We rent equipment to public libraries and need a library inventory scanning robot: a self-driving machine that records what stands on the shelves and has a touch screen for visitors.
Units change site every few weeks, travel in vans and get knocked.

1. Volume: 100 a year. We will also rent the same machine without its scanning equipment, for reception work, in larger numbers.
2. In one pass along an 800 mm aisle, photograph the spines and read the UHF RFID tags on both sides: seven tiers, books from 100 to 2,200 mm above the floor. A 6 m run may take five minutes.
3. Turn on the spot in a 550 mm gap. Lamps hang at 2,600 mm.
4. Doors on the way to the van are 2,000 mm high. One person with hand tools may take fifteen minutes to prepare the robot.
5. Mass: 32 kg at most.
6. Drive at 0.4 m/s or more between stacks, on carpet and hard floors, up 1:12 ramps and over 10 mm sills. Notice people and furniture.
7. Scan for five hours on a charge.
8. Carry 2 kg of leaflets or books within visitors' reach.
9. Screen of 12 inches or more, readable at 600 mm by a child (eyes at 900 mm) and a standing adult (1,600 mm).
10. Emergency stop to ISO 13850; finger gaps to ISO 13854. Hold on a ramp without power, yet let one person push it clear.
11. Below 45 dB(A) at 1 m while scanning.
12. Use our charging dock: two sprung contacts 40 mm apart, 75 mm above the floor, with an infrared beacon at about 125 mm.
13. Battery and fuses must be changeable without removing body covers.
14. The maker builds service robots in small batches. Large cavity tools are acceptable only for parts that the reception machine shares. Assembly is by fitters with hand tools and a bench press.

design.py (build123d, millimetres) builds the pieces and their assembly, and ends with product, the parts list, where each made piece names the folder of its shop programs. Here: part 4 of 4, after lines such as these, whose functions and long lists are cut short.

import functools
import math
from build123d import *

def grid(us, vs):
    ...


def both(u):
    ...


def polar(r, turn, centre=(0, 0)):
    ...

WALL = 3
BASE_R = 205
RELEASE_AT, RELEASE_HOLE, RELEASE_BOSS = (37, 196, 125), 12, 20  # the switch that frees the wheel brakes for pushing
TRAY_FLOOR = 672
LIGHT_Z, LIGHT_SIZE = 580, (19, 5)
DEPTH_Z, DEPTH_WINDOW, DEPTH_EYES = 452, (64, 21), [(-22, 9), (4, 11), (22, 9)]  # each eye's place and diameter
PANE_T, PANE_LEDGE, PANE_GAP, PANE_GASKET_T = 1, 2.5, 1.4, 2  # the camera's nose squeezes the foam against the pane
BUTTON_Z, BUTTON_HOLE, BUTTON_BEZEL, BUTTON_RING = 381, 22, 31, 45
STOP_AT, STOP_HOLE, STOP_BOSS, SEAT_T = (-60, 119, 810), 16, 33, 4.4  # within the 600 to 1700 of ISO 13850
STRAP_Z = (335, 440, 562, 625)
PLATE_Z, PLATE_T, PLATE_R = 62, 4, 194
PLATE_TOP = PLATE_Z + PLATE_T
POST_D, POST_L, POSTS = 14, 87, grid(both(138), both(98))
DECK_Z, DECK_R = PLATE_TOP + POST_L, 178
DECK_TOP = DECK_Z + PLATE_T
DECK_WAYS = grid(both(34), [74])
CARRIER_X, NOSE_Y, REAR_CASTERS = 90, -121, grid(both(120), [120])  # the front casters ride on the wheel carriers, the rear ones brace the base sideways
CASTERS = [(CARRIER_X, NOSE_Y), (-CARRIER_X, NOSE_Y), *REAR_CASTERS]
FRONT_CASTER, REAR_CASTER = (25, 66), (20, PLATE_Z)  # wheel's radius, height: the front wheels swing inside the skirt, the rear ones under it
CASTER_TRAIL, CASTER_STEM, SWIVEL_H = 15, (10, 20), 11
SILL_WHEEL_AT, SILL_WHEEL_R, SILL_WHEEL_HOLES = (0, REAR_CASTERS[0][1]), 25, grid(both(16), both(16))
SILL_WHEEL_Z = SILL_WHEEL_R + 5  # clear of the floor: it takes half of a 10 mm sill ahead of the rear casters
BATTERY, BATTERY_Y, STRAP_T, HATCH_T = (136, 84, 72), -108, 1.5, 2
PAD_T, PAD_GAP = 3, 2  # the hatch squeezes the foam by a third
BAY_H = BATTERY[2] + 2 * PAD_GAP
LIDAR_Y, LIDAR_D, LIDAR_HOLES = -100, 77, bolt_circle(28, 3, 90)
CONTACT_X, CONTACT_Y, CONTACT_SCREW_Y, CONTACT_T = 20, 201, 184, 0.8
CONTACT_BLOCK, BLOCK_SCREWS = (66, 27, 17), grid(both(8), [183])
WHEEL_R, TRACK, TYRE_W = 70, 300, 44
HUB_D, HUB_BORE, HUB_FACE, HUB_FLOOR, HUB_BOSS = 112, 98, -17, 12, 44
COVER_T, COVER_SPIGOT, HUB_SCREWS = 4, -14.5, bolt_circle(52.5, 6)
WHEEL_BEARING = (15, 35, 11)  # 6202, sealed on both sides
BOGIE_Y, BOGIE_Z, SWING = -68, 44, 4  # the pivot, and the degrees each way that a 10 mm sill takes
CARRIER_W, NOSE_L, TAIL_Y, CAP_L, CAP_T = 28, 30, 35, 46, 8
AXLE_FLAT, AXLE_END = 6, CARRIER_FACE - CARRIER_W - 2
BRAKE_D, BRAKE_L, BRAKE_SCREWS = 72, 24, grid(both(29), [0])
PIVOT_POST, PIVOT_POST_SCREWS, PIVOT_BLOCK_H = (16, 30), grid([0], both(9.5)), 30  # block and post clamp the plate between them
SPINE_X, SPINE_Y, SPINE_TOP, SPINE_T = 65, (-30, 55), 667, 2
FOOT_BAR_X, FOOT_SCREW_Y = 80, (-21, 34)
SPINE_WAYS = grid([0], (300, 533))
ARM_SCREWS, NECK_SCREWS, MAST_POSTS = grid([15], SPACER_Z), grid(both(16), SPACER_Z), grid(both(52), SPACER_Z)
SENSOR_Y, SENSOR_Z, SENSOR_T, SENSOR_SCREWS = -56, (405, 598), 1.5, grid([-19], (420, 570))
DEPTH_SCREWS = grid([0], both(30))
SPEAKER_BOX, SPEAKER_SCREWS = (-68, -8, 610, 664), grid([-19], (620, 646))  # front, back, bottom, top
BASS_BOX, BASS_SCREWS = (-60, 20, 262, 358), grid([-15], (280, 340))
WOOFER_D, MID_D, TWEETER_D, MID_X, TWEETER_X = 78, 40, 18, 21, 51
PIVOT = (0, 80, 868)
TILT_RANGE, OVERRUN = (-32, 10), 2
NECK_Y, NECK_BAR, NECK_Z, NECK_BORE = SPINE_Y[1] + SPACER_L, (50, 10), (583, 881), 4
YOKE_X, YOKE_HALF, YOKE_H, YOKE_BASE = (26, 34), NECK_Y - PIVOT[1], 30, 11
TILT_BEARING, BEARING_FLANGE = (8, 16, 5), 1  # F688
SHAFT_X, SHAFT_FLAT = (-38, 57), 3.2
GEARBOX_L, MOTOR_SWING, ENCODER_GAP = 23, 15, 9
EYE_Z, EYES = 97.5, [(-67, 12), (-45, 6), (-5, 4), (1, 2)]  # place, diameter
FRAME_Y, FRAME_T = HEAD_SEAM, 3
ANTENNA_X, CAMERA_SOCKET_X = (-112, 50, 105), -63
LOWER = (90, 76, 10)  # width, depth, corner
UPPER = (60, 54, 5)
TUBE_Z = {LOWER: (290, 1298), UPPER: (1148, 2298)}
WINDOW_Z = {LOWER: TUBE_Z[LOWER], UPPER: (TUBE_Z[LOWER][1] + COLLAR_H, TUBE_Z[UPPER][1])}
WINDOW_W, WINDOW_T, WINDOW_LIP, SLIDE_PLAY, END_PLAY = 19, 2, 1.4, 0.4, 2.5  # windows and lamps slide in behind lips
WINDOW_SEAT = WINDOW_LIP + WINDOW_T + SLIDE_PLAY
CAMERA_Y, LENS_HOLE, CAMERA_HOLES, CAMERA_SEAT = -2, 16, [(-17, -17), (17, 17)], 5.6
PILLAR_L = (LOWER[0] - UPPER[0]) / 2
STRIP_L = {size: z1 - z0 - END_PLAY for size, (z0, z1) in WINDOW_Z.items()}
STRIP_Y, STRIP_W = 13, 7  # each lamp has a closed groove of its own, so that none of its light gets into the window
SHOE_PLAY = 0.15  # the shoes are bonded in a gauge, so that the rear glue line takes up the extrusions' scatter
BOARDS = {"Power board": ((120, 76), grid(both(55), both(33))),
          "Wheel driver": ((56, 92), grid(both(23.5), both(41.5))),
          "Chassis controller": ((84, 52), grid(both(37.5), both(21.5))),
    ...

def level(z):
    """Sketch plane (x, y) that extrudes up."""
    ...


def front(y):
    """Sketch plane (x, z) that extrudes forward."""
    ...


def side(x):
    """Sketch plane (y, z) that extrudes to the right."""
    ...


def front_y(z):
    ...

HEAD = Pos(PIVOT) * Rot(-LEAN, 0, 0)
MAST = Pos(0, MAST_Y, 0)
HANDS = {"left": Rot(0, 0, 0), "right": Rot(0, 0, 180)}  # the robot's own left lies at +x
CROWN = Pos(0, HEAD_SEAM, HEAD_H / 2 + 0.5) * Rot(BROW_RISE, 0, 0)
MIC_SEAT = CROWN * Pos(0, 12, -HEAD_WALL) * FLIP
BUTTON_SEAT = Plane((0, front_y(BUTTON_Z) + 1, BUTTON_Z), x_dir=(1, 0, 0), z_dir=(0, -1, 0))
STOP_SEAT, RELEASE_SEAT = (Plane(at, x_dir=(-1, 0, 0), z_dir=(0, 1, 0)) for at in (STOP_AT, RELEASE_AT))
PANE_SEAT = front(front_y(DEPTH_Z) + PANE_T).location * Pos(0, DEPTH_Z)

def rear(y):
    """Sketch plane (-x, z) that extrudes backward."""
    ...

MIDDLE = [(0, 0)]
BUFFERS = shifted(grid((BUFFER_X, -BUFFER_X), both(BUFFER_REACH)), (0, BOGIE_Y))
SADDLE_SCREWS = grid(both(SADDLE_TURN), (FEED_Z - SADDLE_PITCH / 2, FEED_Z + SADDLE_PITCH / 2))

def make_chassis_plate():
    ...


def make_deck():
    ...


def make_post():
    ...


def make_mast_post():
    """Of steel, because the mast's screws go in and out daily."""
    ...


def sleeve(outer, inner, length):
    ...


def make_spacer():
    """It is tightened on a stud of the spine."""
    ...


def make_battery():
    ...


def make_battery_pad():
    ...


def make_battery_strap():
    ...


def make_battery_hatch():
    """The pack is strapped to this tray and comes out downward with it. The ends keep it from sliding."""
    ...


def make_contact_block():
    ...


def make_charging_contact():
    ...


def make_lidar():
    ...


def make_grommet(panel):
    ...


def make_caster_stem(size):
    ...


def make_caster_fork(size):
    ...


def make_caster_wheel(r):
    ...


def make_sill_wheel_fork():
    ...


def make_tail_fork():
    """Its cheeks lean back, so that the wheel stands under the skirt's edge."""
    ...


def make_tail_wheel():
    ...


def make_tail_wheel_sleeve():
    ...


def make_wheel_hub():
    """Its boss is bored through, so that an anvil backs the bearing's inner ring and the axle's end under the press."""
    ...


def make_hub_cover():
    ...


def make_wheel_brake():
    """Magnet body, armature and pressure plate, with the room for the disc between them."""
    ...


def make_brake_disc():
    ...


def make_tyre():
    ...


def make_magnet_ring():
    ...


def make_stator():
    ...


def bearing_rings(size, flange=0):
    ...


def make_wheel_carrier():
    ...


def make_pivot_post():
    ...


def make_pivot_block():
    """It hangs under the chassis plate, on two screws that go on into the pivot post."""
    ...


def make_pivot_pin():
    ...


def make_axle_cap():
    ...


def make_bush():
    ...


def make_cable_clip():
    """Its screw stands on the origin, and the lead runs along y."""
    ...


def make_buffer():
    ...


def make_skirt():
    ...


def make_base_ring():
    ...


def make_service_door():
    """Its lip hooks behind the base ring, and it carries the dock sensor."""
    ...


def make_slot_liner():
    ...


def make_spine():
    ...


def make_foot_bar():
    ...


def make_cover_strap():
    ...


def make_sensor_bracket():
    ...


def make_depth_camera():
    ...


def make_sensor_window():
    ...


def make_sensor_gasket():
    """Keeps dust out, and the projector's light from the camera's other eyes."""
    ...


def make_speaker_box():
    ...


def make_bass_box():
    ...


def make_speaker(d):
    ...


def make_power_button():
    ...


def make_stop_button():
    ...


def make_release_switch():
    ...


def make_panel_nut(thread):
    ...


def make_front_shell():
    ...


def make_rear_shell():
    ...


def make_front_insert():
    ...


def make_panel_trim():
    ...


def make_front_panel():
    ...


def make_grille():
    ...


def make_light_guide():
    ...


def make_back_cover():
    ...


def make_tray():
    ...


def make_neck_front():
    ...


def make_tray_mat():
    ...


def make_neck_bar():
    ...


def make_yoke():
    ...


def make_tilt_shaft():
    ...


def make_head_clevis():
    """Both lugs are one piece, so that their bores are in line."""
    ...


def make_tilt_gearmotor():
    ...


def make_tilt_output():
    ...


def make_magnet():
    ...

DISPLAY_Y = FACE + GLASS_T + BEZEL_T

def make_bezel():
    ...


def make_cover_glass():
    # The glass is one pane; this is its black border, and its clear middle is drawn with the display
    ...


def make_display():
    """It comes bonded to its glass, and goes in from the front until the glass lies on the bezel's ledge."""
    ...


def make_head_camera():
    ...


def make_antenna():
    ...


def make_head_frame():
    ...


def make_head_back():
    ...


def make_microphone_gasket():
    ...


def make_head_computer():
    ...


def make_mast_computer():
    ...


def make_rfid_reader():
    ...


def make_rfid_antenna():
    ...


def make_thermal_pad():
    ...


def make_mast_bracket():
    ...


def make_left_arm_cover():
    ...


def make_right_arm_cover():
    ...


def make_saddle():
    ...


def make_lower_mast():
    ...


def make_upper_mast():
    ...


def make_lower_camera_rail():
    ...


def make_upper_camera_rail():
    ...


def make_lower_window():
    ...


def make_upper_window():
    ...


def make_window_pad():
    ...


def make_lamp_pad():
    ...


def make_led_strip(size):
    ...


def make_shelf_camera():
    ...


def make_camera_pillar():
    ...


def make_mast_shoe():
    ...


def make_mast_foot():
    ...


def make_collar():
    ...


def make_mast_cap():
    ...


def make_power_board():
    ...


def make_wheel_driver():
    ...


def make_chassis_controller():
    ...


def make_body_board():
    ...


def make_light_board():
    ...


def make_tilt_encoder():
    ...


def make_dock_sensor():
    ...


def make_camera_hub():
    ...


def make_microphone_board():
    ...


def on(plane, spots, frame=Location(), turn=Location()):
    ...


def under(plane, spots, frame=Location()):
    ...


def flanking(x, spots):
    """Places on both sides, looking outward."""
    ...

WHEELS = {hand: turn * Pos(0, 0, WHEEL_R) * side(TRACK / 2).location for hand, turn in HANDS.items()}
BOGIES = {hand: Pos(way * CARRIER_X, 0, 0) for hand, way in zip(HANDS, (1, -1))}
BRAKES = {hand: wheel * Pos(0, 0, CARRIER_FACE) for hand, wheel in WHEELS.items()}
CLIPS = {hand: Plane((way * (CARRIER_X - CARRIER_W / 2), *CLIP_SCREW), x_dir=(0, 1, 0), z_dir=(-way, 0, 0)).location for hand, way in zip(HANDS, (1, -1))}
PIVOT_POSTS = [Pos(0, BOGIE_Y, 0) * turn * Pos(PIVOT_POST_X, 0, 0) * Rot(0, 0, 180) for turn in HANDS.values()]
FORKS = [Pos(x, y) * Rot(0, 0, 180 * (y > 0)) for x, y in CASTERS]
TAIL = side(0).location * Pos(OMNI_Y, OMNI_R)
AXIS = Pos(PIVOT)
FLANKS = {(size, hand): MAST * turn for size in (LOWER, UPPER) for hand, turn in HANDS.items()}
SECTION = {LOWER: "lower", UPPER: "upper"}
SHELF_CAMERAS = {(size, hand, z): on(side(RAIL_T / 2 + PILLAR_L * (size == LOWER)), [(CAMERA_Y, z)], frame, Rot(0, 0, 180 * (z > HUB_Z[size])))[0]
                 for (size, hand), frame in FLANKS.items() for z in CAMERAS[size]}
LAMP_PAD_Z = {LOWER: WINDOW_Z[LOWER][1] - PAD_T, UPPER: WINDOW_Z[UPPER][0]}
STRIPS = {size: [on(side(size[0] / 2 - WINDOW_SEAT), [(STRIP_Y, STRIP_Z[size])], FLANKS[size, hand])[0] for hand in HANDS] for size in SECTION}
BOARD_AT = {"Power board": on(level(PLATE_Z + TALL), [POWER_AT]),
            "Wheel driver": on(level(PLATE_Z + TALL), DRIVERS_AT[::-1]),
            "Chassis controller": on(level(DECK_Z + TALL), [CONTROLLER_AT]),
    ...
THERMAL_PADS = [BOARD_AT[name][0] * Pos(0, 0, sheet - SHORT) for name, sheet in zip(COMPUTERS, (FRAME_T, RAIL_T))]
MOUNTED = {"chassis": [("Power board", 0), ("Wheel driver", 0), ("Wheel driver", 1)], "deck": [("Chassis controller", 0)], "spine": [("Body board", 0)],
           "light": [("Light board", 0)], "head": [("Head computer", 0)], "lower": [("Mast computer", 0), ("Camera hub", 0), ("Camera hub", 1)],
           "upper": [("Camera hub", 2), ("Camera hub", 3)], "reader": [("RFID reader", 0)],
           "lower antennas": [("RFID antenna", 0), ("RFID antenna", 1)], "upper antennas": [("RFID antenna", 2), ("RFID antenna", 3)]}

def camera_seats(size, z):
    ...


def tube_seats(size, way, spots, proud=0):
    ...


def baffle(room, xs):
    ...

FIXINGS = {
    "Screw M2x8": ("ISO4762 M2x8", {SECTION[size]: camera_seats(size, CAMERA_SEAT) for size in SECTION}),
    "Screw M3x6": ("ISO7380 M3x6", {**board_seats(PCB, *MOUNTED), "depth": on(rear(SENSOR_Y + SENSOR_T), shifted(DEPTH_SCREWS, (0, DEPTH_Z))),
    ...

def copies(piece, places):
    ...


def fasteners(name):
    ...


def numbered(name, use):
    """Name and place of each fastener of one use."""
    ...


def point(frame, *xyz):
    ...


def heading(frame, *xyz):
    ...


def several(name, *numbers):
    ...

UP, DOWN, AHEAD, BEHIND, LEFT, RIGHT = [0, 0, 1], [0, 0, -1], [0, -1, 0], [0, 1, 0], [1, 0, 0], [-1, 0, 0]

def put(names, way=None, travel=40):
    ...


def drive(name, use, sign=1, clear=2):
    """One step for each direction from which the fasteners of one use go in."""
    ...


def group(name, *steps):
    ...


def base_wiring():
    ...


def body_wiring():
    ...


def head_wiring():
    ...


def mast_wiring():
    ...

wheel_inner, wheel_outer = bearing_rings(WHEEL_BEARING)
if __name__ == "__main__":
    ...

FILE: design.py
    tilt_inner, tilt_outer = bearing_rings(TILT_BEARING, BEARING_FLANGE)
    wheel_seats = [wheel * Pos(0, 0, z) for wheel in WHEELS.values() for z in (HUB_FLOOR, COVER_SPIGOT - WHEEL_BEARING[2])]
    tilt_seats = [AXIS * seat for seat in flanking(YOKE_X[1] + BEARING_FLANGE - TILT_BEARING[2], MIDDLE)]
    assembly = Compound(children=[
        Pos(0, 0, PLATE_Z) * make_chassis_plate(),  # Chassis plate-1
        Pos(0, 0, DECK_Z) * make_deck(),  # Deck-1
        *copies(make_post(), on(level(PLATE_TOP), POSTS)),  # Post
        *copies(make_mast_post(), on(rear(SPINE_Y[1]), MAST_POSTS)),  # Mast post
        *copies(make_caster_stem(FRONT_CASTER), on(level(0), CASTERS[:2])),  # Front caster stem
        *copies(make_caster_fork(FRONT_CASTER), FORKS[:2]),  # Front caster fork
        *copies(make_caster_wheel(FRONT_CASTER[0]), [fork * Pos(0, CASTER_TRAIL, FRONT_CASTER[0]) for fork in FORKS[:2]]),  # Front caster wheel
        *copies(make_caster_stem(REAR_CASTER), on(level(0), REAR_CASTERS)),  # Rear caster stem
        *copies(make_caster_fork(REAR_CASTER), FORKS[2:]),  # Rear caster fork
        *copies(make_caster_wheel(REAR_CASTER[0]), [fork * Pos(0, CASTER_TRAIL, REAR_CASTER[0]) for fork in FORKS[2:]]),  # Rear caster wheel
        Pos(*SILL_WHEEL_AT) * make_sill_wheel_fork(),  # Sill wheel fork-1
        Pos(*SILL_WHEEL_AT, SILL_WHEEL_Z) * make_caster_wheel(SILL_WHEEL_R),  # Sill wheel-1
        make_tail_fork(),  # Tail fork-1
        TAIL * make_tail_wheel_sleeve(),  # Tail wheel sleeve-1
        TAIL * make_tail_wheel(),  # Tail wheel-1
        *copies(make_stator(), WHEELS.values()),  # Hub stator
        *copies(make_magnet_ring(), [wheel * Pos(0, 0, -HUB_FLOOR) for wheel in WHEELS.values()]),  # Hub rotor

        *copies(make_wheel_hub(), WHEELS.values()),  # Wheel hub
        *copies(make_hub_cover(), WHEELS.values()),  # Hub cover
        *copies(make_tyre(), WHEELS.values()),  # Tyre
        *copies(make_wheel_brake(), BRAKES.values()),  # Wheel brake
        *copies(make_brake_disc(), BRAKES.values()),  # Brake disc
        *copies(wheel_inner, wheel_seats),  # Wheel bearing inner
        *copies(wheel_outer, wheel_seats),  # Wheel bearing outer
        *copies(make_wheel_carrier(), BOGIES.values()),  # Wheel carrier
        *copies(make_axle_cap(), [bogie * Pos(0, 0, WHEEL_R - AXLE_FLAT - CAP_T) for bogie in BOGIES.values()]),  # Axle cap
        *copies(make_pivot_post(), [post * Pos(0, 0, PLATE_TOP) for post in PIVOT_POSTS]),  # Pivot post
        *copies(make_pivot_block(), [post * Pos(0, 0, PLATE_Z) for post in PIVOT_POSTS]),  # Pivot block
        *copies(make_pivot_pin(), [on(side(PIVOT_POST[0] / 2), [(0, BOGIE_Z)], post)[0] for post in PIVOT_POSTS]),  # Pivot pin
        *copies(make_bush(), [bogie * seat for bogie in BOGIES.values() for seat in flanking(CARRIER_W / 2, [(BOGIE_Y, BOGIE_Z)])]),  # Bush
        *copies(make_cable_clip(), CLIPS.values()),  # Cable clip
        *copies(make_buffer(), on(level(DECK_Z), BUFFERS)),  # Buffer
        Pos(0, BATTERY_Y, PLATE_Z + PAD_GAP) * make_battery(),  # Battery-1
        *copies(make_battery_pad(), [Pos(0, BATTERY_Y, z) for z in (PLATE_Z, PLATE_Z + BAY_H - PAD_T)]),  # Battery pad
        Pos(0, BATTERY_Y, PLATE_Z) * make_battery_strap(),  # Battery strap-1
        Pos(0, BATTERY_Y, PLATE_Z - HATCH_T) * make_battery_hatch(),  # Battery hatch-1
        Pos(0, 0, PLATE_TOP) * make_contact_block(),  # Contact block-1
        *copies(make_charging_contact(), on(level(PLATE_TOP + CONTACT_BLOCK[2]), grid(both(CONTACT_X), [0]))),  # Charging contact
        Pos(0, LIDAR_Y, DECK_TOP) * make_lidar(),  # Lidar-1
        *copies(make_grommet(PLATE_T), on(level(DECK_Z), DECK_WAYS)),  # Deck grommet
        make_slot_liner(),  # Slot liner-1
        make_skirt(),  # Skirt-1
        make_base_ring(),  # Base ring-1
        make_service_door(),  # Service door-1
        RELEASE_SEAT.location * make_release_switch(),  # Brake release switch-1
        RELEASE_SEAT.offset(-2 * WALL).location * make_panel_nut(RELEASE_HOLE),  # Release switch nut-1
        make_spine(),  # Spine-1
        *copies(make_foot_bar(), on(level(DECK_TOP + SPINE_T), grid(both(FOOT_BAR_X), [0]))),  # Foot bar
        *copies(make_grommet(SPINE_T), on(front(SPINE_Y[1]), SPINE_WAYS)),  # Spine grommet
        *copies(make_cover_strap(), [Pos(0, 0, z) for z in STRAP_Z]),  # Cover strap
        *copies(make_spacer(), on(rear(SPINE_Y[1]), NECK_SCREWS) + flanking(SPINE_X, ARM_SCREWS)),  # Spacer
        make_sensor_bracket(),  # Sensor bracket-1
        Pos(0, SENSOR_Y, DEPTH_Z) * make_depth_camera(),  # Depth camera-1
        make_speaker_box(),  # Speaker box-1
        make_bass_box(),  # Bass box-1
        *copies(make_speaker(WOOFER_D), baffle(BASS_BOX, [0])),  # Bass speaker
        *copies(make_speaker(MID_D), baffle(SPEAKER_BOX, both(MID_X))),  # Speaker
        *copies(make_speaker(TWEETER_D), baffle(SPEAKER_BOX, both(TWEETER_X))),  # Tweeter
        make_front_shell(),  # Front shell-1
        make_rear_shell(),  # Rear shell-1
        make_front_insert(),  # Front insert-1
        make_panel_trim(),  # Panel trim-1
        make_front_panel(),  # Front panel-1
        PANE_SEAT * make_sensor_window(),  # Sensor window-1
        PANE_SEAT * Pos(0, 0, -PANE_GAP) * make_sensor_gasket(),  # Sensor gasket-1
        make_grille(),  # Grille-1
        *copies(make_light_guide(), under(front(front_y(LIGHT_Z)), [(0, LIGHT_Z)])),  # Light guide
        make_back_cover(),  # Back cover-1
        make_tray(),  # Tray-1
        make_neck_front(),  # Neck front-1
        Pos(0, 0, TRAY_FLOOR) * make_tray_mat(),  # Tray mat-1
        BUTTON_SEAT.location * make_power_button(),  # Power button-1
        BUTTON_SEAT.offset(-SEAT_T).location * make_panel_nut(BUTTON_HOLE),  # Power button nut-1
        STOP_SEAT.location * make_stop_button(),  # Stop button-1
        STOP_SEAT.offset(-WALL).location * make_panel_nut(STOP_HOLE),  # Stop button nut-1
        rear(NECK_Y).location * make_neck_bar(),  # Neck bar-1
        AXIS * make_yoke(),  # Yoke-1
        *copies(tilt_inner, tilt_seats),  # Tilt bearing inner
        *copies(tilt_outer, tilt_seats),  # Tilt bearing outer
        HEAD * side(0).location * make_tilt_shaft(),  # Tilt shaft-1
        HEAD * side(SHAFT_X[0] - 2).location * make_magnet(),  # Encoder magnet-1
        *copies(sleeve(6, 3.2, ENCODER_GAP), under(side(-YOKE_X[1]), BOARDS["Tilt encoder"][1], AXIS)),  # Encoder spacer
        AXIS * side(YOKE_X[1]).location * make_tilt_gearmotor(),  # Tilt gearmotor-1
        AXIS * side(YOKE_X[1]).location * make_tilt_output(),  # Tilt output-1
        HEAD * make_head_clevis(),  # Head clevis-1
        HEAD * front(FRAME_Y).location * make_head_frame(),  # Head frame-1
        HEAD * make_bezel(),  # Bezel-1
        HEAD * make_cover_glass(),  # Cover glass-1
        HEAD * make_display(),  # Display-1
        HEAD * make_head_camera(),  # Head camera-1
        *copies(make_antenna(), [HEAD * Pos(x, DISPLAY_Y, EYE_Z + 2) for x in ANTENNA_X]),  # Antenna
        HEAD * make_head_back(),  # Head back-1
        HEAD * MIC_SEAT * make_microphone_gasket(),  # Microphone gasket-1
        HEAD * MIC_SEAT * Pos(0, 0, 1) * make_microphone_board(),  # Microphone board-1
        *copies(make_thermal_pad(), THERMAL_PADS),  # Thermal pad
        make_mast_bracket(),  # Mast bracket-1
        make_left_arm_cover(),  # Left arm cover-1
        make_right_arm_cover(),  # Right arm cover-1
        MAST * make_saddle(),  # Saddle-1
        MAST * make_lower_mast(),  # Lower mast-1
        MAST * make_upper_mast(),  # Upper mast-1
        *copies(sleeve(9, 6, 11), tube_seats(LOWER, -1, SADDLE_SCREWS, -11.2)),  # Rivet nut
        *copies(make_mast_shoe(), [MAST * turn * Pos(0, y, TUBE_Z[UPPER][0]) for turn, y in zip(HANDS.values(), (SHOE_PLAY, 0))]),  # Mast shoe
        MAST * Pos(0, 0, TUBE_Z[LOWER][0]) * make_mast_foot(),  # Mast foot-1
        MAST * Pos(0, 0, TUBE_Z[LOWER][1]) * make_collar(),  # Collar-1
        MAST * Pos(0, 0, TUBE_Z[UPPER][1]) * make_mast_cap(),  # Mast cap-1
        MAST * make_lower_camera_rail(),  # Lower camera rail-1
        MAST * make_upper_camera_rail(),  # Upper camera rail-1
        *copies(make_lower_window(), [MAST * turn for turn in HANDS.values()]),  # Lower window
        *copies(make_upper_window(), [MAST * turn for turn in HANDS.values()]),  # Upper window
        *copies(make_window_pad(), [flank * Pos((size[0] - WINDOW_SEAT - WINDOW_LIP) / 2, CAMERA_Y, WINDOW_Z[size][1] - PAD_T) for (size, _), flank in FLANKS.items()]),  # Window pad
        *copies(make_lamp_pad(), [flank * Pos((size[0] - WINDOW_SEAT - WINDOW_LIP) / 2, STRIP_Y, LAMP_PAD_Z[size]) for (size, _), flank in FLANKS.items()]),  # Lamp pad
        *copies(make_led_strip(LOWER), STRIPS[LOWER]),  # Lower LED strip
        *copies(make_led_strip(UPPER), STRIPS[UPPER]),  # Upper LED strip
        *copies(make_shelf_camera(), SHELF_CAMERAS.values()),  # Shelf camera
        *copies(make_camera_pillar(), camera_seats(LOWER, -PILLAR_L)),  # Camera pillar
        *copies(make_power_board(), BOARD_AT["Power board"]),  # Power board
        *copies(make_wheel_driver(), BOARD_AT["Wheel driver"]),  # Wheel driver
        *copies(make_chassis_controller(), BOARD_AT["Chassis controller"]),  # Chassis controller
        *copies(make_body_board(), BOARD_AT["Body board"]),  # Body board
        *copies(make_light_board(), BOARD_AT["Light board"]),  # Light board
        *copies(make_tilt_encoder(), BOARD_AT["Tilt encoder"]),  # Tilt encoder
        *copies(make_dock_sensor(), BOARD_AT["Dock sensor"]),  # Dock sensor
        *copies(make_head_computer(), BOARD_AT["Head computer"]),  # Head computer
        *copies(make_mast_computer(), BOARD_AT["Mast computer"]),  # Mast computer
        *copies(make_camera_hub(), BOARD_AT["Camera hub"]),  # Camera hub
        *copies(make_rfid_reader(), BOARD_AT["RFID reader"]),  # RFID reader
        *copies(make_rfid_antenna(), BOARD_AT["RFID antenna"]),  # RFID antenna
        *fasteners("Screw M2x8"),  # Screw M2x8
        *fasteners("Screw M3x6"),  # Screw M3x6
        *fasteners("Screw M3x10"),  # Screw M3x10
        *fasteners("Screw M3x16"),  # Screw M3x16
        *fasteners("Screw M3x30"),  # Screw M3x30
        *fasteners("Screw M4x6"),  # Screw M4x6
        *fasteners("Screw M4x12 with thread lock"),  # Screw M4x12 with thread lock
        *fasteners("Countersunk screw with thread lock"),  # Countersunk screw with thread lock
        *fasteners("Screw M4x35"),  # Screw M4x35
        *fasteners("Set screw"),  # Set screw
        *fasteners("Screw M5x12"),  # Screw M5x12
        *fasteners("Screw M5x12 with thread lock"),  # Screw M5x12 with thread lock
        *fasteners("Screw M5x16"),  # Screw M5x16
        *fasteners("Screw M6x14"),  # Screw M6x14
        *fasteners("Screw M6x16"),  # Screw M6x16
        *fasteners("Saddle screw"),  # Saddle screw
        *fasteners("Screw M6x20"),  # Screw M6x20
        *fasteners("Screw M6x25"),  # Screw M6x25
        *fasteners("Screw M6x45"),  # Screw M6x45
        *fasteners("Caster nut"),  # Caster nut
        *fasteners("Axle nut"),  # Axle nut
        *fasteners("Cover screw"),  # Cover screw
        *fasteners("Small cover screw"),  # Small cover screw
        *fasteners("Threaded insert"),  # Threaded insert
        *fasteners("Small insert"),  # Small insert
        *fasteners("Standoff"),  # Standoff
        *fasteners("Short standoff"),  # Short standoff
        *fasteners("Long standoff"),  # Long standoff
        *fasteners("Clinch nut M4"),  # Clinch nut M4
        *fasteners("Clinch stud"),  # Clinch stud
        *fasteners("Clinch nut M6"),  # Clinch nut M6
    ])

    white, black, matt = "white paint", "#0b0b0d paint", "#232427 plastic"
    made = [("mild steel S235", "zinc steel", ["Chassis plate", "Deck", "Spine", "Foot bar", "Axle cap", "Mast post"]),
            ("steel DC01", "zinc steel", ["Cover strap", "Battery strap", "Battery hatch", "Tail fork"]),
            ("stainless steel 303", "stainless steel", ["Pivot pin", "Tilt shaft"]),
            ("brass C260", "nickel", ["Charging contact"]),
            ("aluminium 6061-T6", "aluminium", ["Post", "Spacer", "Wheel hub", "Hub cover", "Wheel carrier", "Pivot post", "Pivot block", "Neck bar", "Yoke", "Head clevis"]),
            ("aluminium 5052-H32", "aluminium", ["Sensor bracket", "Head frame", "Lower camera rail", "Upper camera rail"]),
            ("aluminium 5052-H32", "#1c1d1f paint", ["Mast bracket"]),
            ("aluminium 6063-T6", "#1c1d1f paint", ["Saddle"]),
            ("pultruded GRP", "#1c1d1f paint", ["Lower mast", "Upper mast"]),
            ("aluminium 6063-T6", "aluminium", ["Mast shoe"]),
            ("acetal (POM)", "white plastic", ["Bush"]),
            ("foam", "black rubber", ["Microphone gasket", "Sensor gasket", "Battery pad", "Window pad", "Lamp pad"]),
            ("rubber EPDM", "#cdc6b8 plastic", ["Tray mat"]),
            ("acrylic", "#b8f2f0 plastic", ["Light guide"]),
            ("acrylic", "clear", ["Lower window", "Upper window", "Sensor window"]),
            ("PC-ABS", white, ["Base ring", "Front shell", "Rear shell", "Tray"]),
            ("PC-ABS", black, ["Front panel", "Back cover"]),
            ("PC-ABS", matt, ["Skirt"]),
            ("PA12", white, ["Neck front", "Service door"]),
            ("ABS", "#4b5058 paint", ["Panel trim"]),
            ("PA12", "#77787c paint", ["Bezel", "Head back"]),
            ("PA12", matt, ["Slot liner", "Front insert", "Grille", "Speaker box", "Bass box", "Contact block",
                            "Left arm cover", "Right arm cover", "Mast foot", "Collar", "Mast cap"]),
            ("FR4", "green", [*BOARDS, "Microphone board"])]
    pitches = {2: 0.4, 3: 0.5, 4: 0.7, 5: 0.8, 6: 1, 10: 1.5}

    def thread(d, z0, z1, spots=MIDDLE, male=False):
        return [{"male": male, "d": d, "pitch": pitches.get(d, 1), "from": [x, y, z0], "to": [x, y, z1]} for x, y in spots]

    def unit(name, grams, finish, material, threads=()):
        return {"bought": name, "grams": grams, "finish": finish, "material": material, **({"threads": threads} if threads else {})}

    hub_motor = "outer-rotor brushless hub motor set 24 V 80 W, stator 87 x 18 on its axle, with Hall sensors and 4096 count encoder"
    front_caster, rear_caster = (f"swivel caster with M10 x 20 stem, {2 * r} mm polyurethane wheel, {height} high, 25 kg" for r, height in (FRONT_CASTER, REAR_CASTER))
    brake = "spring-applied holding brake 1.5 N m, 24 V 6 W, 72 x 24, with floating disc"
    sill_wheel = "fixed caster, 50 mm polyurethane wheel, 57 high, 40 kg"
    tail_wheel = "double-row omni wheel 40 x 26 with polyurethane rollers, ball bearings and a sleeve 32 long for M6, 25 kg"
    gearmotor = "DC motor 12 V 8 W with self-locking 650:1 worm gear with spur stages, 3.5 N m slip clutch, suppression capacitors and 8 mm D-bore output"
    display = "14 inch 1920 x 1080 eDP touch display with bonded cover glass, 3.3 V, backlight 12 V, 4 W"
    power_button = "push button 22 mm, momentary, 30 V 1 A"
    stop_button = "emergency stop button 16 mm, latching, two normally closed contacts, rear socket, 30 V 3 A"
    bought = {"Front caster stem": unit(front_caster, 55, "zinc steel", "steel", thread(CASTER_STEM[0], FRONT_CASTER[1], FRONT_CASTER[1] + CASTER_STEM[1], male=True)),
              "Front caster fork": unit(front_caster, 45, "zinc steel", "steel"), "Front caster wheel": unit(front_caster, 42, "grey plastic", "PA6"),
              "Rear caster stem": unit(rear_caster, 55, "zinc steel", "steel", thread(CASTER_STEM[0], PLATE_Z, PLATE_Z + CASTER_STEM[1], male=True)),
              "Rear caster fork": unit(rear_caster, 45, "zinc steel", "steel"), "Rear caster wheel": unit(rear_caster, 28, "grey plastic", "PA6"),
              "Wheel brake": unit(brake, 420, "zinc steel", "steel", thread(4, 0, 9, BRAKE_SCREWS)), "Brake disc": unit(brake, 12, "#5a4a3a plastic", "bakelite"),
              "Brake release switch": unit("push switch 12 mm, latching, rear socket, 36 V 2 A", 9, "black plastic", "PA6", thread(RELEASE_HOLE, 0, -12, male=True)),
              "Release switch nut": unit("panel nut M12x1", 2, "nickel", "brass", thread(RELEASE_HOLE, 0, -3)),
              "Cable clip": unit("nylon P-clip for 4.8 mm cable, M4", 0.5, "black plastic", "PA6"),
              "Sill wheel fork": unit(sill_wheel, 55, "zinc steel", "steel"), "Sill wheel": unit(sill_wheel, 42, "grey plastic", "PA6"),
              "Tail wheel sleeve": unit(tail_wheel, 14, "zinc steel", "steel"), "Tail wheel": unit(tail_wheel, 36, "grey plastic", "PA6"),
              "Hub stator": unit(hub_motor, 820, "copper", "steel"), "Hub rotor": unit(hub_motor, 240, "blackened steel", "steel"),
              "Tyre": unit("solid tyre 140 x 44", 260, "black rubber", "rubber"),
              "Wheel bearing inner": {"bought": "BEARING 6202"}, "Wheel bearing outer": {"bought": "BEARING 6202"},
              "Tilt bearing inner": unit("flanged ball bearing F688", 1.5, "steel", "steel"), "Tilt bearing outer": unit("flanged ball bearing F688", 3, "steel", "steel"),
              "Buffer": unit("conical rubber buffer 20 x 40, M5 female", 17, "black rubber", "rubber", thread(5, 0, -11)),
              "Battery": unit("lithium-ion battery pack 25.2 V 14 Ah, 7S4P, with protection board and thermistor", 1600, "#2b5aa0 plastic", "ABS"),
              "Lidar": unit("lidar scanner 5 V 2 W, 25 m", 190, "black plastic", "PC", thread(3, 0, 8, LIDAR_HOLES)),
              "Deck grommet": unit("cable grommet 28 x 4", 4, "black rubber", "rubber"), "Spine grommet": unit("cable grommet 28 x 2", 4, "black rubber", "rubber"),
              "Depth camera": unit("depth camera, USB, 5 V 2 W", 70, "#26272b plastic", "aluminium",
                                   [{"male": False, "d": 3, "pitch": 0.5, "from": [x, 0, z], "to": [x, -8, z]} for x, z in DEPTH_SCREWS]),
              "Bass speaker": unit("bass speaker 78 mm 4 ohm 14 W", 380, "black plastic", "steel"),
              "Speaker": unit("speaker 40 mm 8 ohm 6 W", 55, "black plastic", "steel"),
              "Tweeter": unit("tweeter 18 mm 8 ohm 2 W with series capacitor", 9, "black plastic", "ABS"),
              "Power button": unit(power_button, 22, "#3c4552 paint", "aluminium", thread(BUTTON_HOLE, 0, -14, male=True)),
              "Power button nut": unit("panel nut M22x1", 4, "nickel", "brass", thread(BUTTON_HOLE, 0, -3)),
              "Stop button": unit(stop_button, 24, "red plastic", "PA6", thread(STOP_HOLE, 0, -13, male=True)),
              "Stop button nut": unit("panel nut M16x1", 3, "nickel", "brass", thread(STOP_HOLE, 0, -3)),
              "Tilt gearmotor": unit(gearmotor, 170, "zinc steel", "zinc"), "Tilt output": unit(gearmotor, 20, "brass", "brass"),
              "Encoder magnet": {"bought": "MAGNET 6x3"},  # magnetised across its diameter
              "Encoder spacer": unit("nylon spacer 6 x 3.2 x 9", 0.2, "white plastic", "PA6"),
              "Display": unit(display, 480, "#07080f paint", "glass"), "Cover glass": unit(display, 70, "#111113 paint", "glass"),
              "Head camera": unit("dual camera module 13 MP with light sensor, 3.3 V 0.6 W", 9, "#30343c plastic", "PC"),
              "Antenna": unit("adhesive film antenna with lead", 1, "black plastic", "PET"),
              "Head computer": unit("Pico-ITX Android computer, eight cores, wireless, 4G with SIM socket, eDP, touch, MIPI camera, I2S, USB and line ports, starts on power, 12 V 5 W",
                                    75, "green plastic", "FR4"),
              "Mast computer": unit("single-board computer 85 x 56, wireless, two USB host ports, one device port, two PWM outputs and a serial port with 5 V 1.5 A out, "
                                    "starts on power, 9 to 36 V 4 W", 45, "green plastic", "FR4"),
              "RFID reader": unit("UHF RFID reader module, EPC Gen2, 860 to 960 MHz, four SMA antenna ports, 27 dBm, serial port, with heat sink, 5 V 4 W", 65, "aluminium", "FR4"),
              "RFID antenna": unit("UHF RFID antenna, circularly polarised ceramic patch 40 x 40 x 4 on a ground board 44 x 104, 2 dBic, with RG316 lead and SMA plug",
                                   45, "white plastic", "FR4"),
              "Thermal pad": unit("self-adhesive thermal gap pad 24 x 24 x 1.2", 2, "grey plastic", "silicone"),
              "Rivet nut": unit("rivet nut M6 for composites, flush head", 4, "zinc steel", "steel", thread(6, 11, 0)),
              **{f"{name.capitalize()} LED strip": unit(f"rigid diffused LED strip {STRIP_W} x {WINDOW_T}, cut to {STRIP_L[size]} mm, with end lead, 21 to 30 V 3 W", 20, "white plastic", "PC")
                 for size, name in SECTION.items()},
              "Shelf camera": unit("USB camera module 38 x 38, 8 MP, 85 degree M12 lens, 5 V 0.8 W", 16, "black plastic", "PC"),
              "Camera pillar": unit("hexagon standoff M2 x 15, male-female", 1.6, "brass", "brass", thread(2, 0, -3, male=True) + thread(2, PILLAR_L, PILLAR_L - 6)),
              **{name: {"bought": standard} for name, (standard, _) in FIXINGS.items()},
              "Threaded insert": unit("tapered heat-set insert M5 x 9.5, 7.1 over the knurl, for a 6.4 hole", 1, "brass", "brass", thread(5, 0, -9.5))}

    bodies, joins, joints, stops, wheel_steps = {"chassis": ["Chassis plate-1"]}, [], [], [], []
    for k, (hand, wheel) in enumerate(WHEELS.items(), 1):
        a, b, out, inward = 2 * k - 1, 2 * k, heading(wheel, 0, 0, 1), heading(wheel, 0, 0, -1)
        bodies[f"{hand} carrier"] = [f"Wheel carrier-{k}", f"Axle cap-{k}", f"Hub stator-{k}", *several("Bush", a, b), *several("Wheel bearing inner", a, b),
                                     f"Front caster stem-{k}", f"Wheel brake-{k}", f"Cable clip-{k}", *[copy for name in ("Screw M6x20", "Screw M4x35", "Screw M4x6") for copy in numbered(name, hand)]]
        bodies[f"{hand} wheel"] = [f"Wheel hub-{k}", f"Hub cover-{k}", f"Hub rotor-{k}", f"Tyre-{k}", f"Brake disc-{k}", *several("Wheel bearing outer", a, b), *numbered("Screw M3x10", hand)]
        # The inner rings are a light press on the axle (j6), against its shoulders. A sleeve through the cover and an anvil through the hub keep the force off the balls
        joins += [[f"Hub rotor-{k}", f"Wheel hub-{k}", "glue"], [f"Tyre-{k}", f"Wheel hub-{k}", "glue"],
                  [f"Wheel bearing outer-{a}", f"Wheel hub-{k}", "press"], [f"Wheel bearing outer-{b}", f"Hub cover-{k}", "press"],
                  *[[f"Wheel bearing inner-{n}", f"Hub stator-{k}", "press"] for n in (a, b)], *[[f"Bush-{n}", f"Wheel carrier-{k}", "press"] for n in (a, b)]]
        joints += [{"name": f"{hand} suspension", "type": "hinge", "on": "chassis", "moves": f"{hand} carrier", "at": point(BOGIES[hand], 0, BOGIE_Y, BOGIE_Z), "axis": LEFT,
                    "range": list(both(SWING))},  # wheel and caster rise over a sill in turn
                   {"name": f"{hand} wheel", "type": "hinge", "on": f"{hand} carrier", "moves": f"{hand} wheel", "at": point(wheel, 0, 0, 0), "axis": LEFT}]
        stops += [{"joint": f"{hand} suspension", "at": end, "between": [f"Wheel carrier-{k}", f"Buffer-{n}"]} for end, n in zip(both(SWING), (a, b))]
        wheel_steps += [
            group(f"{hand} hub cover", put(f"Hub cover-{k}"), put([f"Wheel bearing inner-{b}", f"Wheel bearing outer-{b}"], out)),
            group(f"{hand} hub wheel", put(f"Wheel hub-{k}"), put([f"Wheel bearing inner-{a}", f"Wheel bearing outer-{a}"], inward, 50), put([f"Hub rotor-{k}", f"Hub stator-{k}"], inward, 50),
                  put(f"@{hand} hub cover", inward, 60), *drive("Screw M3x10", hand), put(f"Tyre-{k}", out, 60)),
            group(f"{hand} drive", put(f"Wheel carrier-{k}"), put(f"Bush-{a}", LEFT), put(f"Bush-{b}", RIGHT), put(f"Pivot pin-{k}", inward, 50), put(f"Pivot block-{k}", out),
                  *drive("Screw M6x16", f"{hand} pin"), put([f"Wheel brake-{k}", f"Brake disc-{k}"], out), *drive("Screw M4x35", hand),
                  put(f"@{hand} hub wheel", out, 60), put(f"Axle cap-{k}", DOWN, 80), *drive("Screw M6x20", hand), put(f"Cable clip-{k}", inward), *drive("Screw M4x6", hand))]
    casters = [[f"{end} caster {part}-{k}" for part in ("stem", "fork", "wheel")] for end, k in grid(("Front", "Rear"), (1, 2))]
    for k, (fork, host, (r, height)) in enumerate(zip(FORKS, ("left carrier", "right carrier", "chassis", "chassis"), [FRONT_CASTER] * 2 + [REAR_CASTER] * 2), 1):
        bodies |= {f"caster fork {k}": [casters[k - 1][1]], f"caster wheel {k}": [casters[k - 1][2]]}
        joints += [{"name": f"caster swivel {k}", "type": "hinge", "on": host, "moves": f"caster fork {k}", "at": point(fork, 0, 0, height - SWIVEL_H + 2), "axis": UP},
                   {"name": f"caster wheel {k}", "type": "hinge", "on": f"caster fork {k}", "moves": f"caster wheel {k}", "at": point(fork, 0, CASTER_TRAIL, r), "axis": LEFT}]
    bodies["sill wheel"] = ["Sill wheel-1"]
    joints.append({"name": "sill wheel", "type": "hinge", "on": "chassis", "moves": "sill wheel", "at": [*SILL_WHEEL_AT, SILL_WHEEL_Z], "axis": LEFT})
    bodies["tail wheel"] = ["Tail wheel-1"]
    joints.append({"name": "tail wheel", "type": "hinge", "on": "chassis", "moves": "tail wheel", "at": point(TAIL, 0, 0, 0), "axis": LEFT})
    bodies["head"] = ["Head frame-1", "Bezel-1", "Cover glass-1", "Display-1", "Head camera-1", "Head back-1", "Microphone gasket-1", "Microphone board-1", "Head computer-1",
                      "Thermal pad-1", "Head clevis-1", "Tilt shaft-1", "Encoder magnet-1", "Tilt output-1", *several("Antenna", 3),
                      *several("Tilt bearing inner", 2), *[copy for name in FIXINGS for copy in numbered(name, "head")]]
    joints.append({"name": "head tilt", "type": "hinge", "on": "chassis", "moves": "head", "at": list(PIVOT), "axis": RIGHT, "range": list(TILT_RANGE)})

    # Standoffs, studs and nuts are clinched into their sheet, and inserts are melted in with a hot tip
    for name, use, host in (("Standoff", "chassis", "Chassis plate"), ("Standoff", "deck", "Deck"), ("Standoff", "spine", "Spine"),
                             ("Clinch nut M4", "spine", "Spine"), ("Clinch stud", "spine", "Spine"), ("Clinch nut M6", "deck", "Deck"), ("Clinch nut M4", "hatch", "Battery hatch"),
                             ("Long standoff", "light", "Sensor bracket"), ("Short standoff", "head", "Head frame"), ("Short standoff", "lower", "Lower camera rail"), ("Short standoff", "upper", "Upper camera rail"),
                             ("Standoff", "reader", "Lower camera rail"), ("Long standoff", "lower antennas", "Lower camera rail"), ("Standoff", "upper antennas", "Upper camera rail"),
                             ("Threaded insert", "shell", "Front shell"), ("Threaded insert", "panel", "Front panel"), ("Small insert", "head", "Bezel"),
                             ("Small insert", "block", "Contact block"), ("Small insert", "door", "Service door")):
        joins += [[copy, f"{host}-1", "press"] for copy in numbered(name, use)]
    # Rivet nuts are upset with a pulling tool. Glue is elastic tape under display, head camera, pads, mat, inlays and sensor window,
    # and a retaining compound that lets go at the tilt bearings' inner rings
    for how, host, guests in (
            ("press", "Yoke-1", several("Tilt bearing outer", 2)), ("crimp", "Lower mast-1", several("Rivet nut", 4)),
            ("snap", "Deck-1", several("Deck grommet", 2)), ("snap", "Spine-1", several("Spine grommet", 2)),
            ("glue", "Head frame-1", ["Thermal pad-1"]), ("glue", "Lower camera rail-1", ["Thermal pad-2"]), ("glue", "Depth camera-1", ["Sensor gasket-1"]),
            ("glue", "Tilt shaft-1", ["Encoder magnet-1", *several("Tilt bearing inner", 2)]),
            ("glue", "Battery hatch-1", ["Battery pad-1"]), ("glue", "Battery strap-1", ["Battery pad-2"]),
            ("glue", "Speaker box-1", several("Speaker", 2) + several("Tweeter", 2)), ("glue", "Bass box-1", ["Bass speaker-1"]),
            ("glue", "Front shell-1", ["Front insert-1", "Panel trim-1"]), ("glue", "Front panel-1", ["Grille-1", "Light guide-1", "Sensor window-1"]), ("glue", "Tray-1", ["Tray mat-1", "Neck front-1"]),
            ("glue", "Bezel-1", ["Cover glass-1", "Head camera-1", *several("Antenna", 3)]), ("glue", "Microphone gasket-1", ["Head back-1", "Microphone board-1"]),
            ("glue", "Upper mast-1", several("Mast shoe", 2))):
        joins += [[guest, host, how] for guest in guests]

    rail_steps = []

    for size, section_name in SECTION.items():
        antennas = f"{section_name} antennas"
        steps = [put(f"{section_name.capitalize()} camera rail-1"), *drive("Short standoff", section_name, -1)]
        steps += drive("Standoff", "reader", -1) + drive("Long standoff", antennas, -1) if size == LOWER else drive("Standoff", antennas, -1)
        for hand, way in zip(HANDS, (LEFT, RIGHT)):
            numbers = [k for k, key in enumerate(SHELF_CAMERAS, 1) if key[:2] == (size, hand)]
            if size == LOWER:
                steps.append(put([f"Camera pillar-{2 * k - n}" for k in numbers for n in (1, 0)], way))
            steps.append(put(several("Shelf camera", *numbers) + [f"Camera hub-{list(FLANKS).index((size, hand)) + 1}"], way))
        steps += [put(name, RIGHT) for name in ("Thermal pad-2", "Mast computer-1")] if size == LOWER else [put("Mast cap-1", UP), *drive("Small cover screw", "rail")]
        steps += drive("Screw M2x8", section_name) + drive("Screw M3x6", section_name)
        steps += [put("RFID reader-1", LEFT), *drive("Screw M3x6", "reader")] if size == LOWER else []
        steps += [put(f"{name}-{k + 1}", way) for (name, k), way in zip(MOUNTED[antennas], (LEFT, RIGHT))]
        rail_steps.append(group(f"{section_name} rail", *steps, *drive("Screw M3x6", antennas)))

    nod, nape, under_brow = heading(HEAD, 0, -1, 0), heading(HEAD, 0, 1, 0), [heading(HEAD * CROWN, 0, -3, -2), heading(HEAD * CROWN, 0, -70, 0)]
    # The chassis is on a stand for the steps from below
    order = [
        put("Chassis plate-1"), *drive("Standoff", "chassis", -1),
        *wheel_steps, put("@left drive", DOWN, 100), put("@right drive", DOWN, 100), put(several("Pivot post", 2), UP), *drive("Screw M6x45", "pivot blocks"),
        *[put(parts, DOWN, 90) for parts in casters], *drive("Caster nut", "casters", clear=20),
        group("block", put("Contact block-1"), *drive("Small insert", "block")),
        put("@block", UP), *drive("Cover screw", "block"), put(several("Charging contact", 2), UP), *drive("Small cover screw", "contacts"),
        put(["Sill wheel fork-1", "Sill wheel-1"], DOWN, 70), *drive("Screw M4x6", "sill wheel", clear=PLATE_Z),
        put(["Power board-1", *several("Wheel driver", 2)], UP, 90), *drive("Screw M3x6", "chassis"),
        put(several("Post", 4), UP), *drive("Screw M6x16", "posts"),
        group("deck", put("Deck-1"), *drive("Standoff", "deck", -1), *drive("Clinch nut M6", "deck"), put(several("Deck grommet", 2), UP), put("Lidar-1", UP), *drive("Screw M3x10", "lidar"),
              put(several("Buffer", 4), DOWN), *drive("Screw M5x12", "buffers"), put("Chassis controller-1", UP), *drive("Screw M3x6", "deck")),
        put("@deck", UP), *drive("Screw M6x16", "deck"),
        group("speaker box", put("Speaker box-1"), put(several("Speaker", 2) + several("Tweeter", 2), AHEAD)),
        group("bass box", put("Bass box-1"), put("Bass speaker-1", AHEAD, 50)),
        group("sensors", put("Sensor bracket-1"), *drive("Long standoff", "light", -1), put(["Depth camera-1", "Light board-1"], AHEAD), *drive("Screw M3x6", "depth"), *drive("Screw M3x6", "light"),
              put("Sensor gasket-1", AHEAD)),
        group("spine", put("Spine-1"), *drive("Standoff", "spine", -1), *drive("Clinch nut M4", "spine"), *drive("Clinch stud", "spine", -1), put(several("Spine grommet", 2), BEHIND),
              put(several("Cover strap", 4), BEHIND), *drive("Screw M4x6", "straps"), put(several("Mast post", 4), BEHIND), *drive("Screw M6x16", "mast posts"),
              put("Body board-1", BEHIND), *drive("Screw M3x6", "spine")),
        put("@spine", UP, 60), put(several("Foot bar", 2), UP), *drive("Screw M6x25", "spine"), put("Base ring-1", UP, 620), *drive("Screw M4x6", "ring", clear=50),
        {"put": ["Slot liner-1"], "path": [[0, 0, 50], [0, -200, 0]]}, *drive("Screw M4x6", "liner", clear=50),
        put("@bass box", AHEAD, 70), put("@speaker box", AHEAD, 50), *drive("Cover screw", "boxes"), put("@sensors", AHEAD), *drive("Screw M4x6", "sensors"),
        group("neck", put("Yoke-1"), put(["Tilt bearing inner-1", "Tilt bearing outer-1"], LEFT), put(["Tilt bearing inner-2", "Tilt bearing outer-2"], RIGHT),
              put("Neck bar-1", BEHIND), *drive("Screw M4x12 with thread lock", "yoke")),
        put(several("Spacer", 4), BEHIND), put("@neck", BEHIND, 90), *drive("Screw M5x16", "neck"),
        group("tray", put("Tray-1"), put("Neck front-1", BEHIND, 60)), put("@tray", [0, *polar(1, 140)], 260), *drive("Screw M4x6", "tray"), *drive("Cover screw", "neck"),
        put("Tray mat-1", [0, *polar(1, 92)], 30), put(several("Spacer", 5, 6), LEFT, 50), put(several("Spacer", 7, 8), RIGHT, 50),
        group("screen", put("Bezel-1"), *drive("Small insert", "head"), put(["Head camera-1", *several("Antenna", 3)], nape), put(["Display-1", "Cover glass-1"], nod)),
        group("head back", put("Head back-1"), *[{"put": [name], "path": under_brow} for name in ("Microphone gasket-1", "Microphone board-1")]),
        group("head", put("Head frame-1"), *drive("Short standoff", "head", -1), put("Head clevis-1", nape), *drive("Countersunk screw with thread lock", "head"),
              *[put(name, nape) for name in ("Thermal pad-1", "Head computer-1")], *drive("Screw M3x6", "head"),
              put("@screen", nod), put("@head back", nape, 90), *drive("Screw M3x10", "head")),
        put("@head", nod, 70), put("Tilt shaft-1", RIGHT, 140), *drive("Set screw", "head", clear=40), put("Encoder magnet-1", RIGHT, 50),
        put(several("Encoder spacer", 2), RIGHT, 50), put("Tilt encoder-1", RIGHT, 50), *drive("Screw M3x16", "encoder"),
        put(["Tilt gearmotor-1", "Tilt output-1"], LEFT, 60), *drive("Screw M3x30", "gearmotor"),
        put("Skirt-1", DOWN, 110), *drive("Screw M4x6", "skirt", clear=PLATE_Z),
        put("Tail fork-1", DOWN, 70), *drive("Screw M4x6", "tail fork", clear=PLATE_Z), put(["Tail wheel sleeve-1", "Tail wheel-1"], DOWN, 50),
        *drive("Screw M6x45", "tail wheel"), *drive("Axle nut", "tail wheel", clear=8),
        group("door", put("Service door-1"), *drive("Small insert", "door"), put("Dock sensor-1", AHEAD), *drive("Screw M3x6", "dock sensor"),
              put("Brake release switch-1", BEHIND), put("Release switch nut-1", AHEAD)),
        {"put": ["@door"], "path": [[0, 0.5, -6], [0, 60, 0]]}, *drive("Screw M3x10", "door", clear=20),
        group("front shell", put("Front shell-1"), *drive("Threaded insert", "shell"), put("Front insert-1", AHEAD, 90), put("Panel trim-1", AHEAD, 90), put("Power button-1", AHEAD), put("Power button nut-1", BEHIND)),
        group("front panel", put("Front panel-1"), *drive("Threaded insert", "panel"), put(["Grille-1", "Light guide-1", "Sensor window-1"], AHEAD, 60)),
        {"put": ["@front panel"], "path": [[0, -3, 0], [0, -10, -4], [0, -200, 0]]}, put("@front shell", AHEAD, 260),
        group("back cover", put("Back cover-1"), put("Stop button-1", BEHIND), put("Stop button nut-1", AHEAD)),
        put("Rear shell-1", BEHIND, 200), put("@back cover", BEHIND, 170), *drive("Screw M5x12", "body", clear=90), *drive("Screw M5x12", "nape", clear=12),
        put("Mast bracket-1", BEHIND, 170), *drive("Screw M5x16", "arms"),
        *rail_steps,
        group("upper mast", put("Upper mast-1"), put(several("Lamp pad", 3, 4), DOWN, 190), put("Collar-1", DOWN, 190), put("Mast shoe-1", BEHIND), put("Mast shoe-2", AHEAD),
              put(several("Upper window", 2) + several("Upper LED strip", 2), UP, 1000), put(several("Window pad", 3, 4), UP),
              put("@upper rail", UP, 1180), *drive("Small cover screw", "cap")),
        group("mast", put("Lower mast-1"), *[put(f"Rivet nut-{k}", heading(seat, 0, 0, 1)) for k, seat in enumerate(tube_seats(LOWER, -1, SADDLE_SCREWS), 1)],
              put("Saddle-1", AHEAD), *drive("Screw M6x14", "tube"), put("@lower rail", UP, 1030), put(several("Lower LED strip", 2), DOWN, 1030),
              put("Mast foot-1", DOWN), *drive("Small cover screw", "foot"), *drive("Cover screw", "rail lock"),
              put(several("Lower window", 2), UP, 1030), put(several("Window pad", 2) + several("Lamp pad", 2), UP),
              put("@upper mast", UP, 190), *drive("Screw M5x12 with thread lock", "mast"), *drive("Small cover screw", "collar")),
        put("@mast", BEHIND), *drive("Saddle screw", "saddle"),
        put("Left arm cover-1", LEFT, 70), put("Right arm cover-1", RIGHT, 70), *drive("Screw M4x6", "arm covers"),
        # Nothing is live until here: the pack is plugged under its open hatch, and goes in last
        group("strap", put("Battery strap-1"), put("Battery pad-2", DOWN, 90)),
        group("battery", put("Battery hatch-1"), *drive("Clinch nut M4", "hatch"), put("Battery pad-1", UP), put("Battery-1", UP), put("@strap", UP, 90), *drive("Screw M4x6", "battery")),
        put("@battery", DOWN, 150), *drive("Screw M4x6", "hatch", clear=PLATE_Z)]

    product = {
        "name": "Library inventory scanning robot",
        "yearly": 100,
        "pieces": {**{name: {"folder": name.lower().replace(" ", "_"), "material": material, "finish": finish} for material, finish, names in made for name in names}, **bought},
        "bodies": bodies, "joins": joins, "joints": joints, "stops": stops, "order": order,
        "drives": [*[{"joint": f"{hand} wheel", "by": [f"Hub stator-{k}", f"Hub rotor-{k}"], "rated": 2.5, "peak": 6, "speed": 984, "brake": True} for k, hand in enumerate(HANDS, 1)],
                   {"joint": "head tilt", "by": ["Tilt gearmotor-1", "Tilt output-1"], "rated": 2, "peak": 3, "speed": 45, "brake": True}],  # no brake but a worm that locks itself
        "tools": [{"on": "Tray mat-1", "at": [0, 0, TRAY_FLOOR + 2], "payload_kg": 2}],
        "rolls": {"along": AHEAD, "wheels": [[f"{hand} wheel", f"Tyre-{k}"] for k, hand in enumerate(HANDS, 1)] + [[f"caster wheel {k}", parts[2]] for k, parts in enumerate(casters, 1)]
                  + [["tail wheel", "Tail wheel-1"]]},
        "carries": [{"on": ["Tray mat-1"], "newtons": 20}],
        # Rails, all from the power board, whose blade fuses lie behind the service door:
        #   VSYS      25.2 V, 10 A fuse   from the battery (Battery lead, Main feed) through the main switch; charged from the contacts (Dock lead) through a 5 A fuse and a diode
        #   VMOT      25.2 V, 6.9 A       VSYS through the stop relay, to both wheel drivers (motor supplies) and, through a resettable fuse, both wheel brakes
        #   VRELEASE  25.2 V, 0.5 A       from ahead of the main switch through a resettable fuse and the release switch, to the wheel brakes (Brake release lead)
        #   +12V      2.4 of 3 A          step-down converter. Resettable fuses guard its branches: head 0.8 A (Head cable), tilt 0.7 A, limited to 1.1 (Stop button lead),
        #                                 chassis controller and wheel drivers 0.3 A (Control lead, drive buses), relays and light 0.1 A; lidar, depth camera and logic take 0.5 A
        #   +12V_AMP  2.3 of 3 A          a second converter, for the amplifiers alone (Trunk); their limiters are set to the speakers' 12 + 2 x 6 W
        #   +5V       0.4 of 2 A          step-down converter: lidar; the body board makes its own for the depth camera and USB hub; both have resettable fuses
        #   VMAST     25.2 V, 2 A fuse    switched by the chassis controller: mast computer, RFID reader, camera hubs, lamps (Trunk, Mast feed, Mast tail, risers)
        # Loads and sensors:
        #   hub motors          three-phase bridge of each wheel driver; Hall sensors and encoder to its controller (motor leads). With the mast on, the
        #                       controller keeps to 0.5 m/s and 1.2 m/s2, and takes sills at 0.3 m/s
        #   wheel brakes        a transistor on the power board, which the chassis controller pulses down to 1.5 W each once they have lifted (brake leads). They close
        #                       without VMOT. The switch on the service door lifts them for pushing, with the robot on, off or stopped, and keeps the stop relay open meanwhile
        #   tilt motor          H-bridge on the body board (Tilt motor lead); its worm holds the head; angle sensor on I2C (Encoder lead)
        #   stop button         one contact tells both wheel drivers to brake, and cuts the feed of the stop relay, which capacitors hold in for 0.6 to 2 s more
        #                       (stop category 1); the other carries the tilt bridge's supply (Stop button lead)
        #   power button        closes the main switch (Power button lead, Trunk); the chassis controller holds it, and after the next press lets go once both computers are down
        #   lidar               serial port of the chassis controller (Lidar lead); depth camera: USB hub of the body board
        #   dock sensor         two beacon receivers and a range finder that look astern, on the chassis controller (Dock sensor lead)
        #   speakers, light     amplifiers and a transistor on the body board; display, touch, head cameras, microphones, antennas: head computer
        #   4 lamps             a transistor on each camera hub (lamp leads); the mast computer switches and dims each side by itself (Mast tail, risers)
        #   RFID reader         5 V, 0.8 A and a serial port from the mast computer (Reader lead); it feeds its four antennas in turn (RFID leads and risers)
        #   14 shelf cameras    four camera hubs (camera leads), in one chain a side to the mast computer. There is no fan.
        "harnesses": [*base_wiring(), *body_wiring(), *head_wiring(), *mast_wiring()],
        "show": [{"move": {"head tilt": -26}, "seconds": 1}, {"light": True, "seconds": 0.5}, {"move": {"roll": 450}, "seconds": 3, "steady": True},
                 {"move": {"head tilt": 8}, "seconds": 1}, {"move": {"roll": 0, "head tilt": 0}, "seconds": 1.5}],
        "spec": {"grams": 26000, "size": [2 * BASE_R, None, None], "volts": 25.2, "watts": 61, "run_hours": 5},
    }
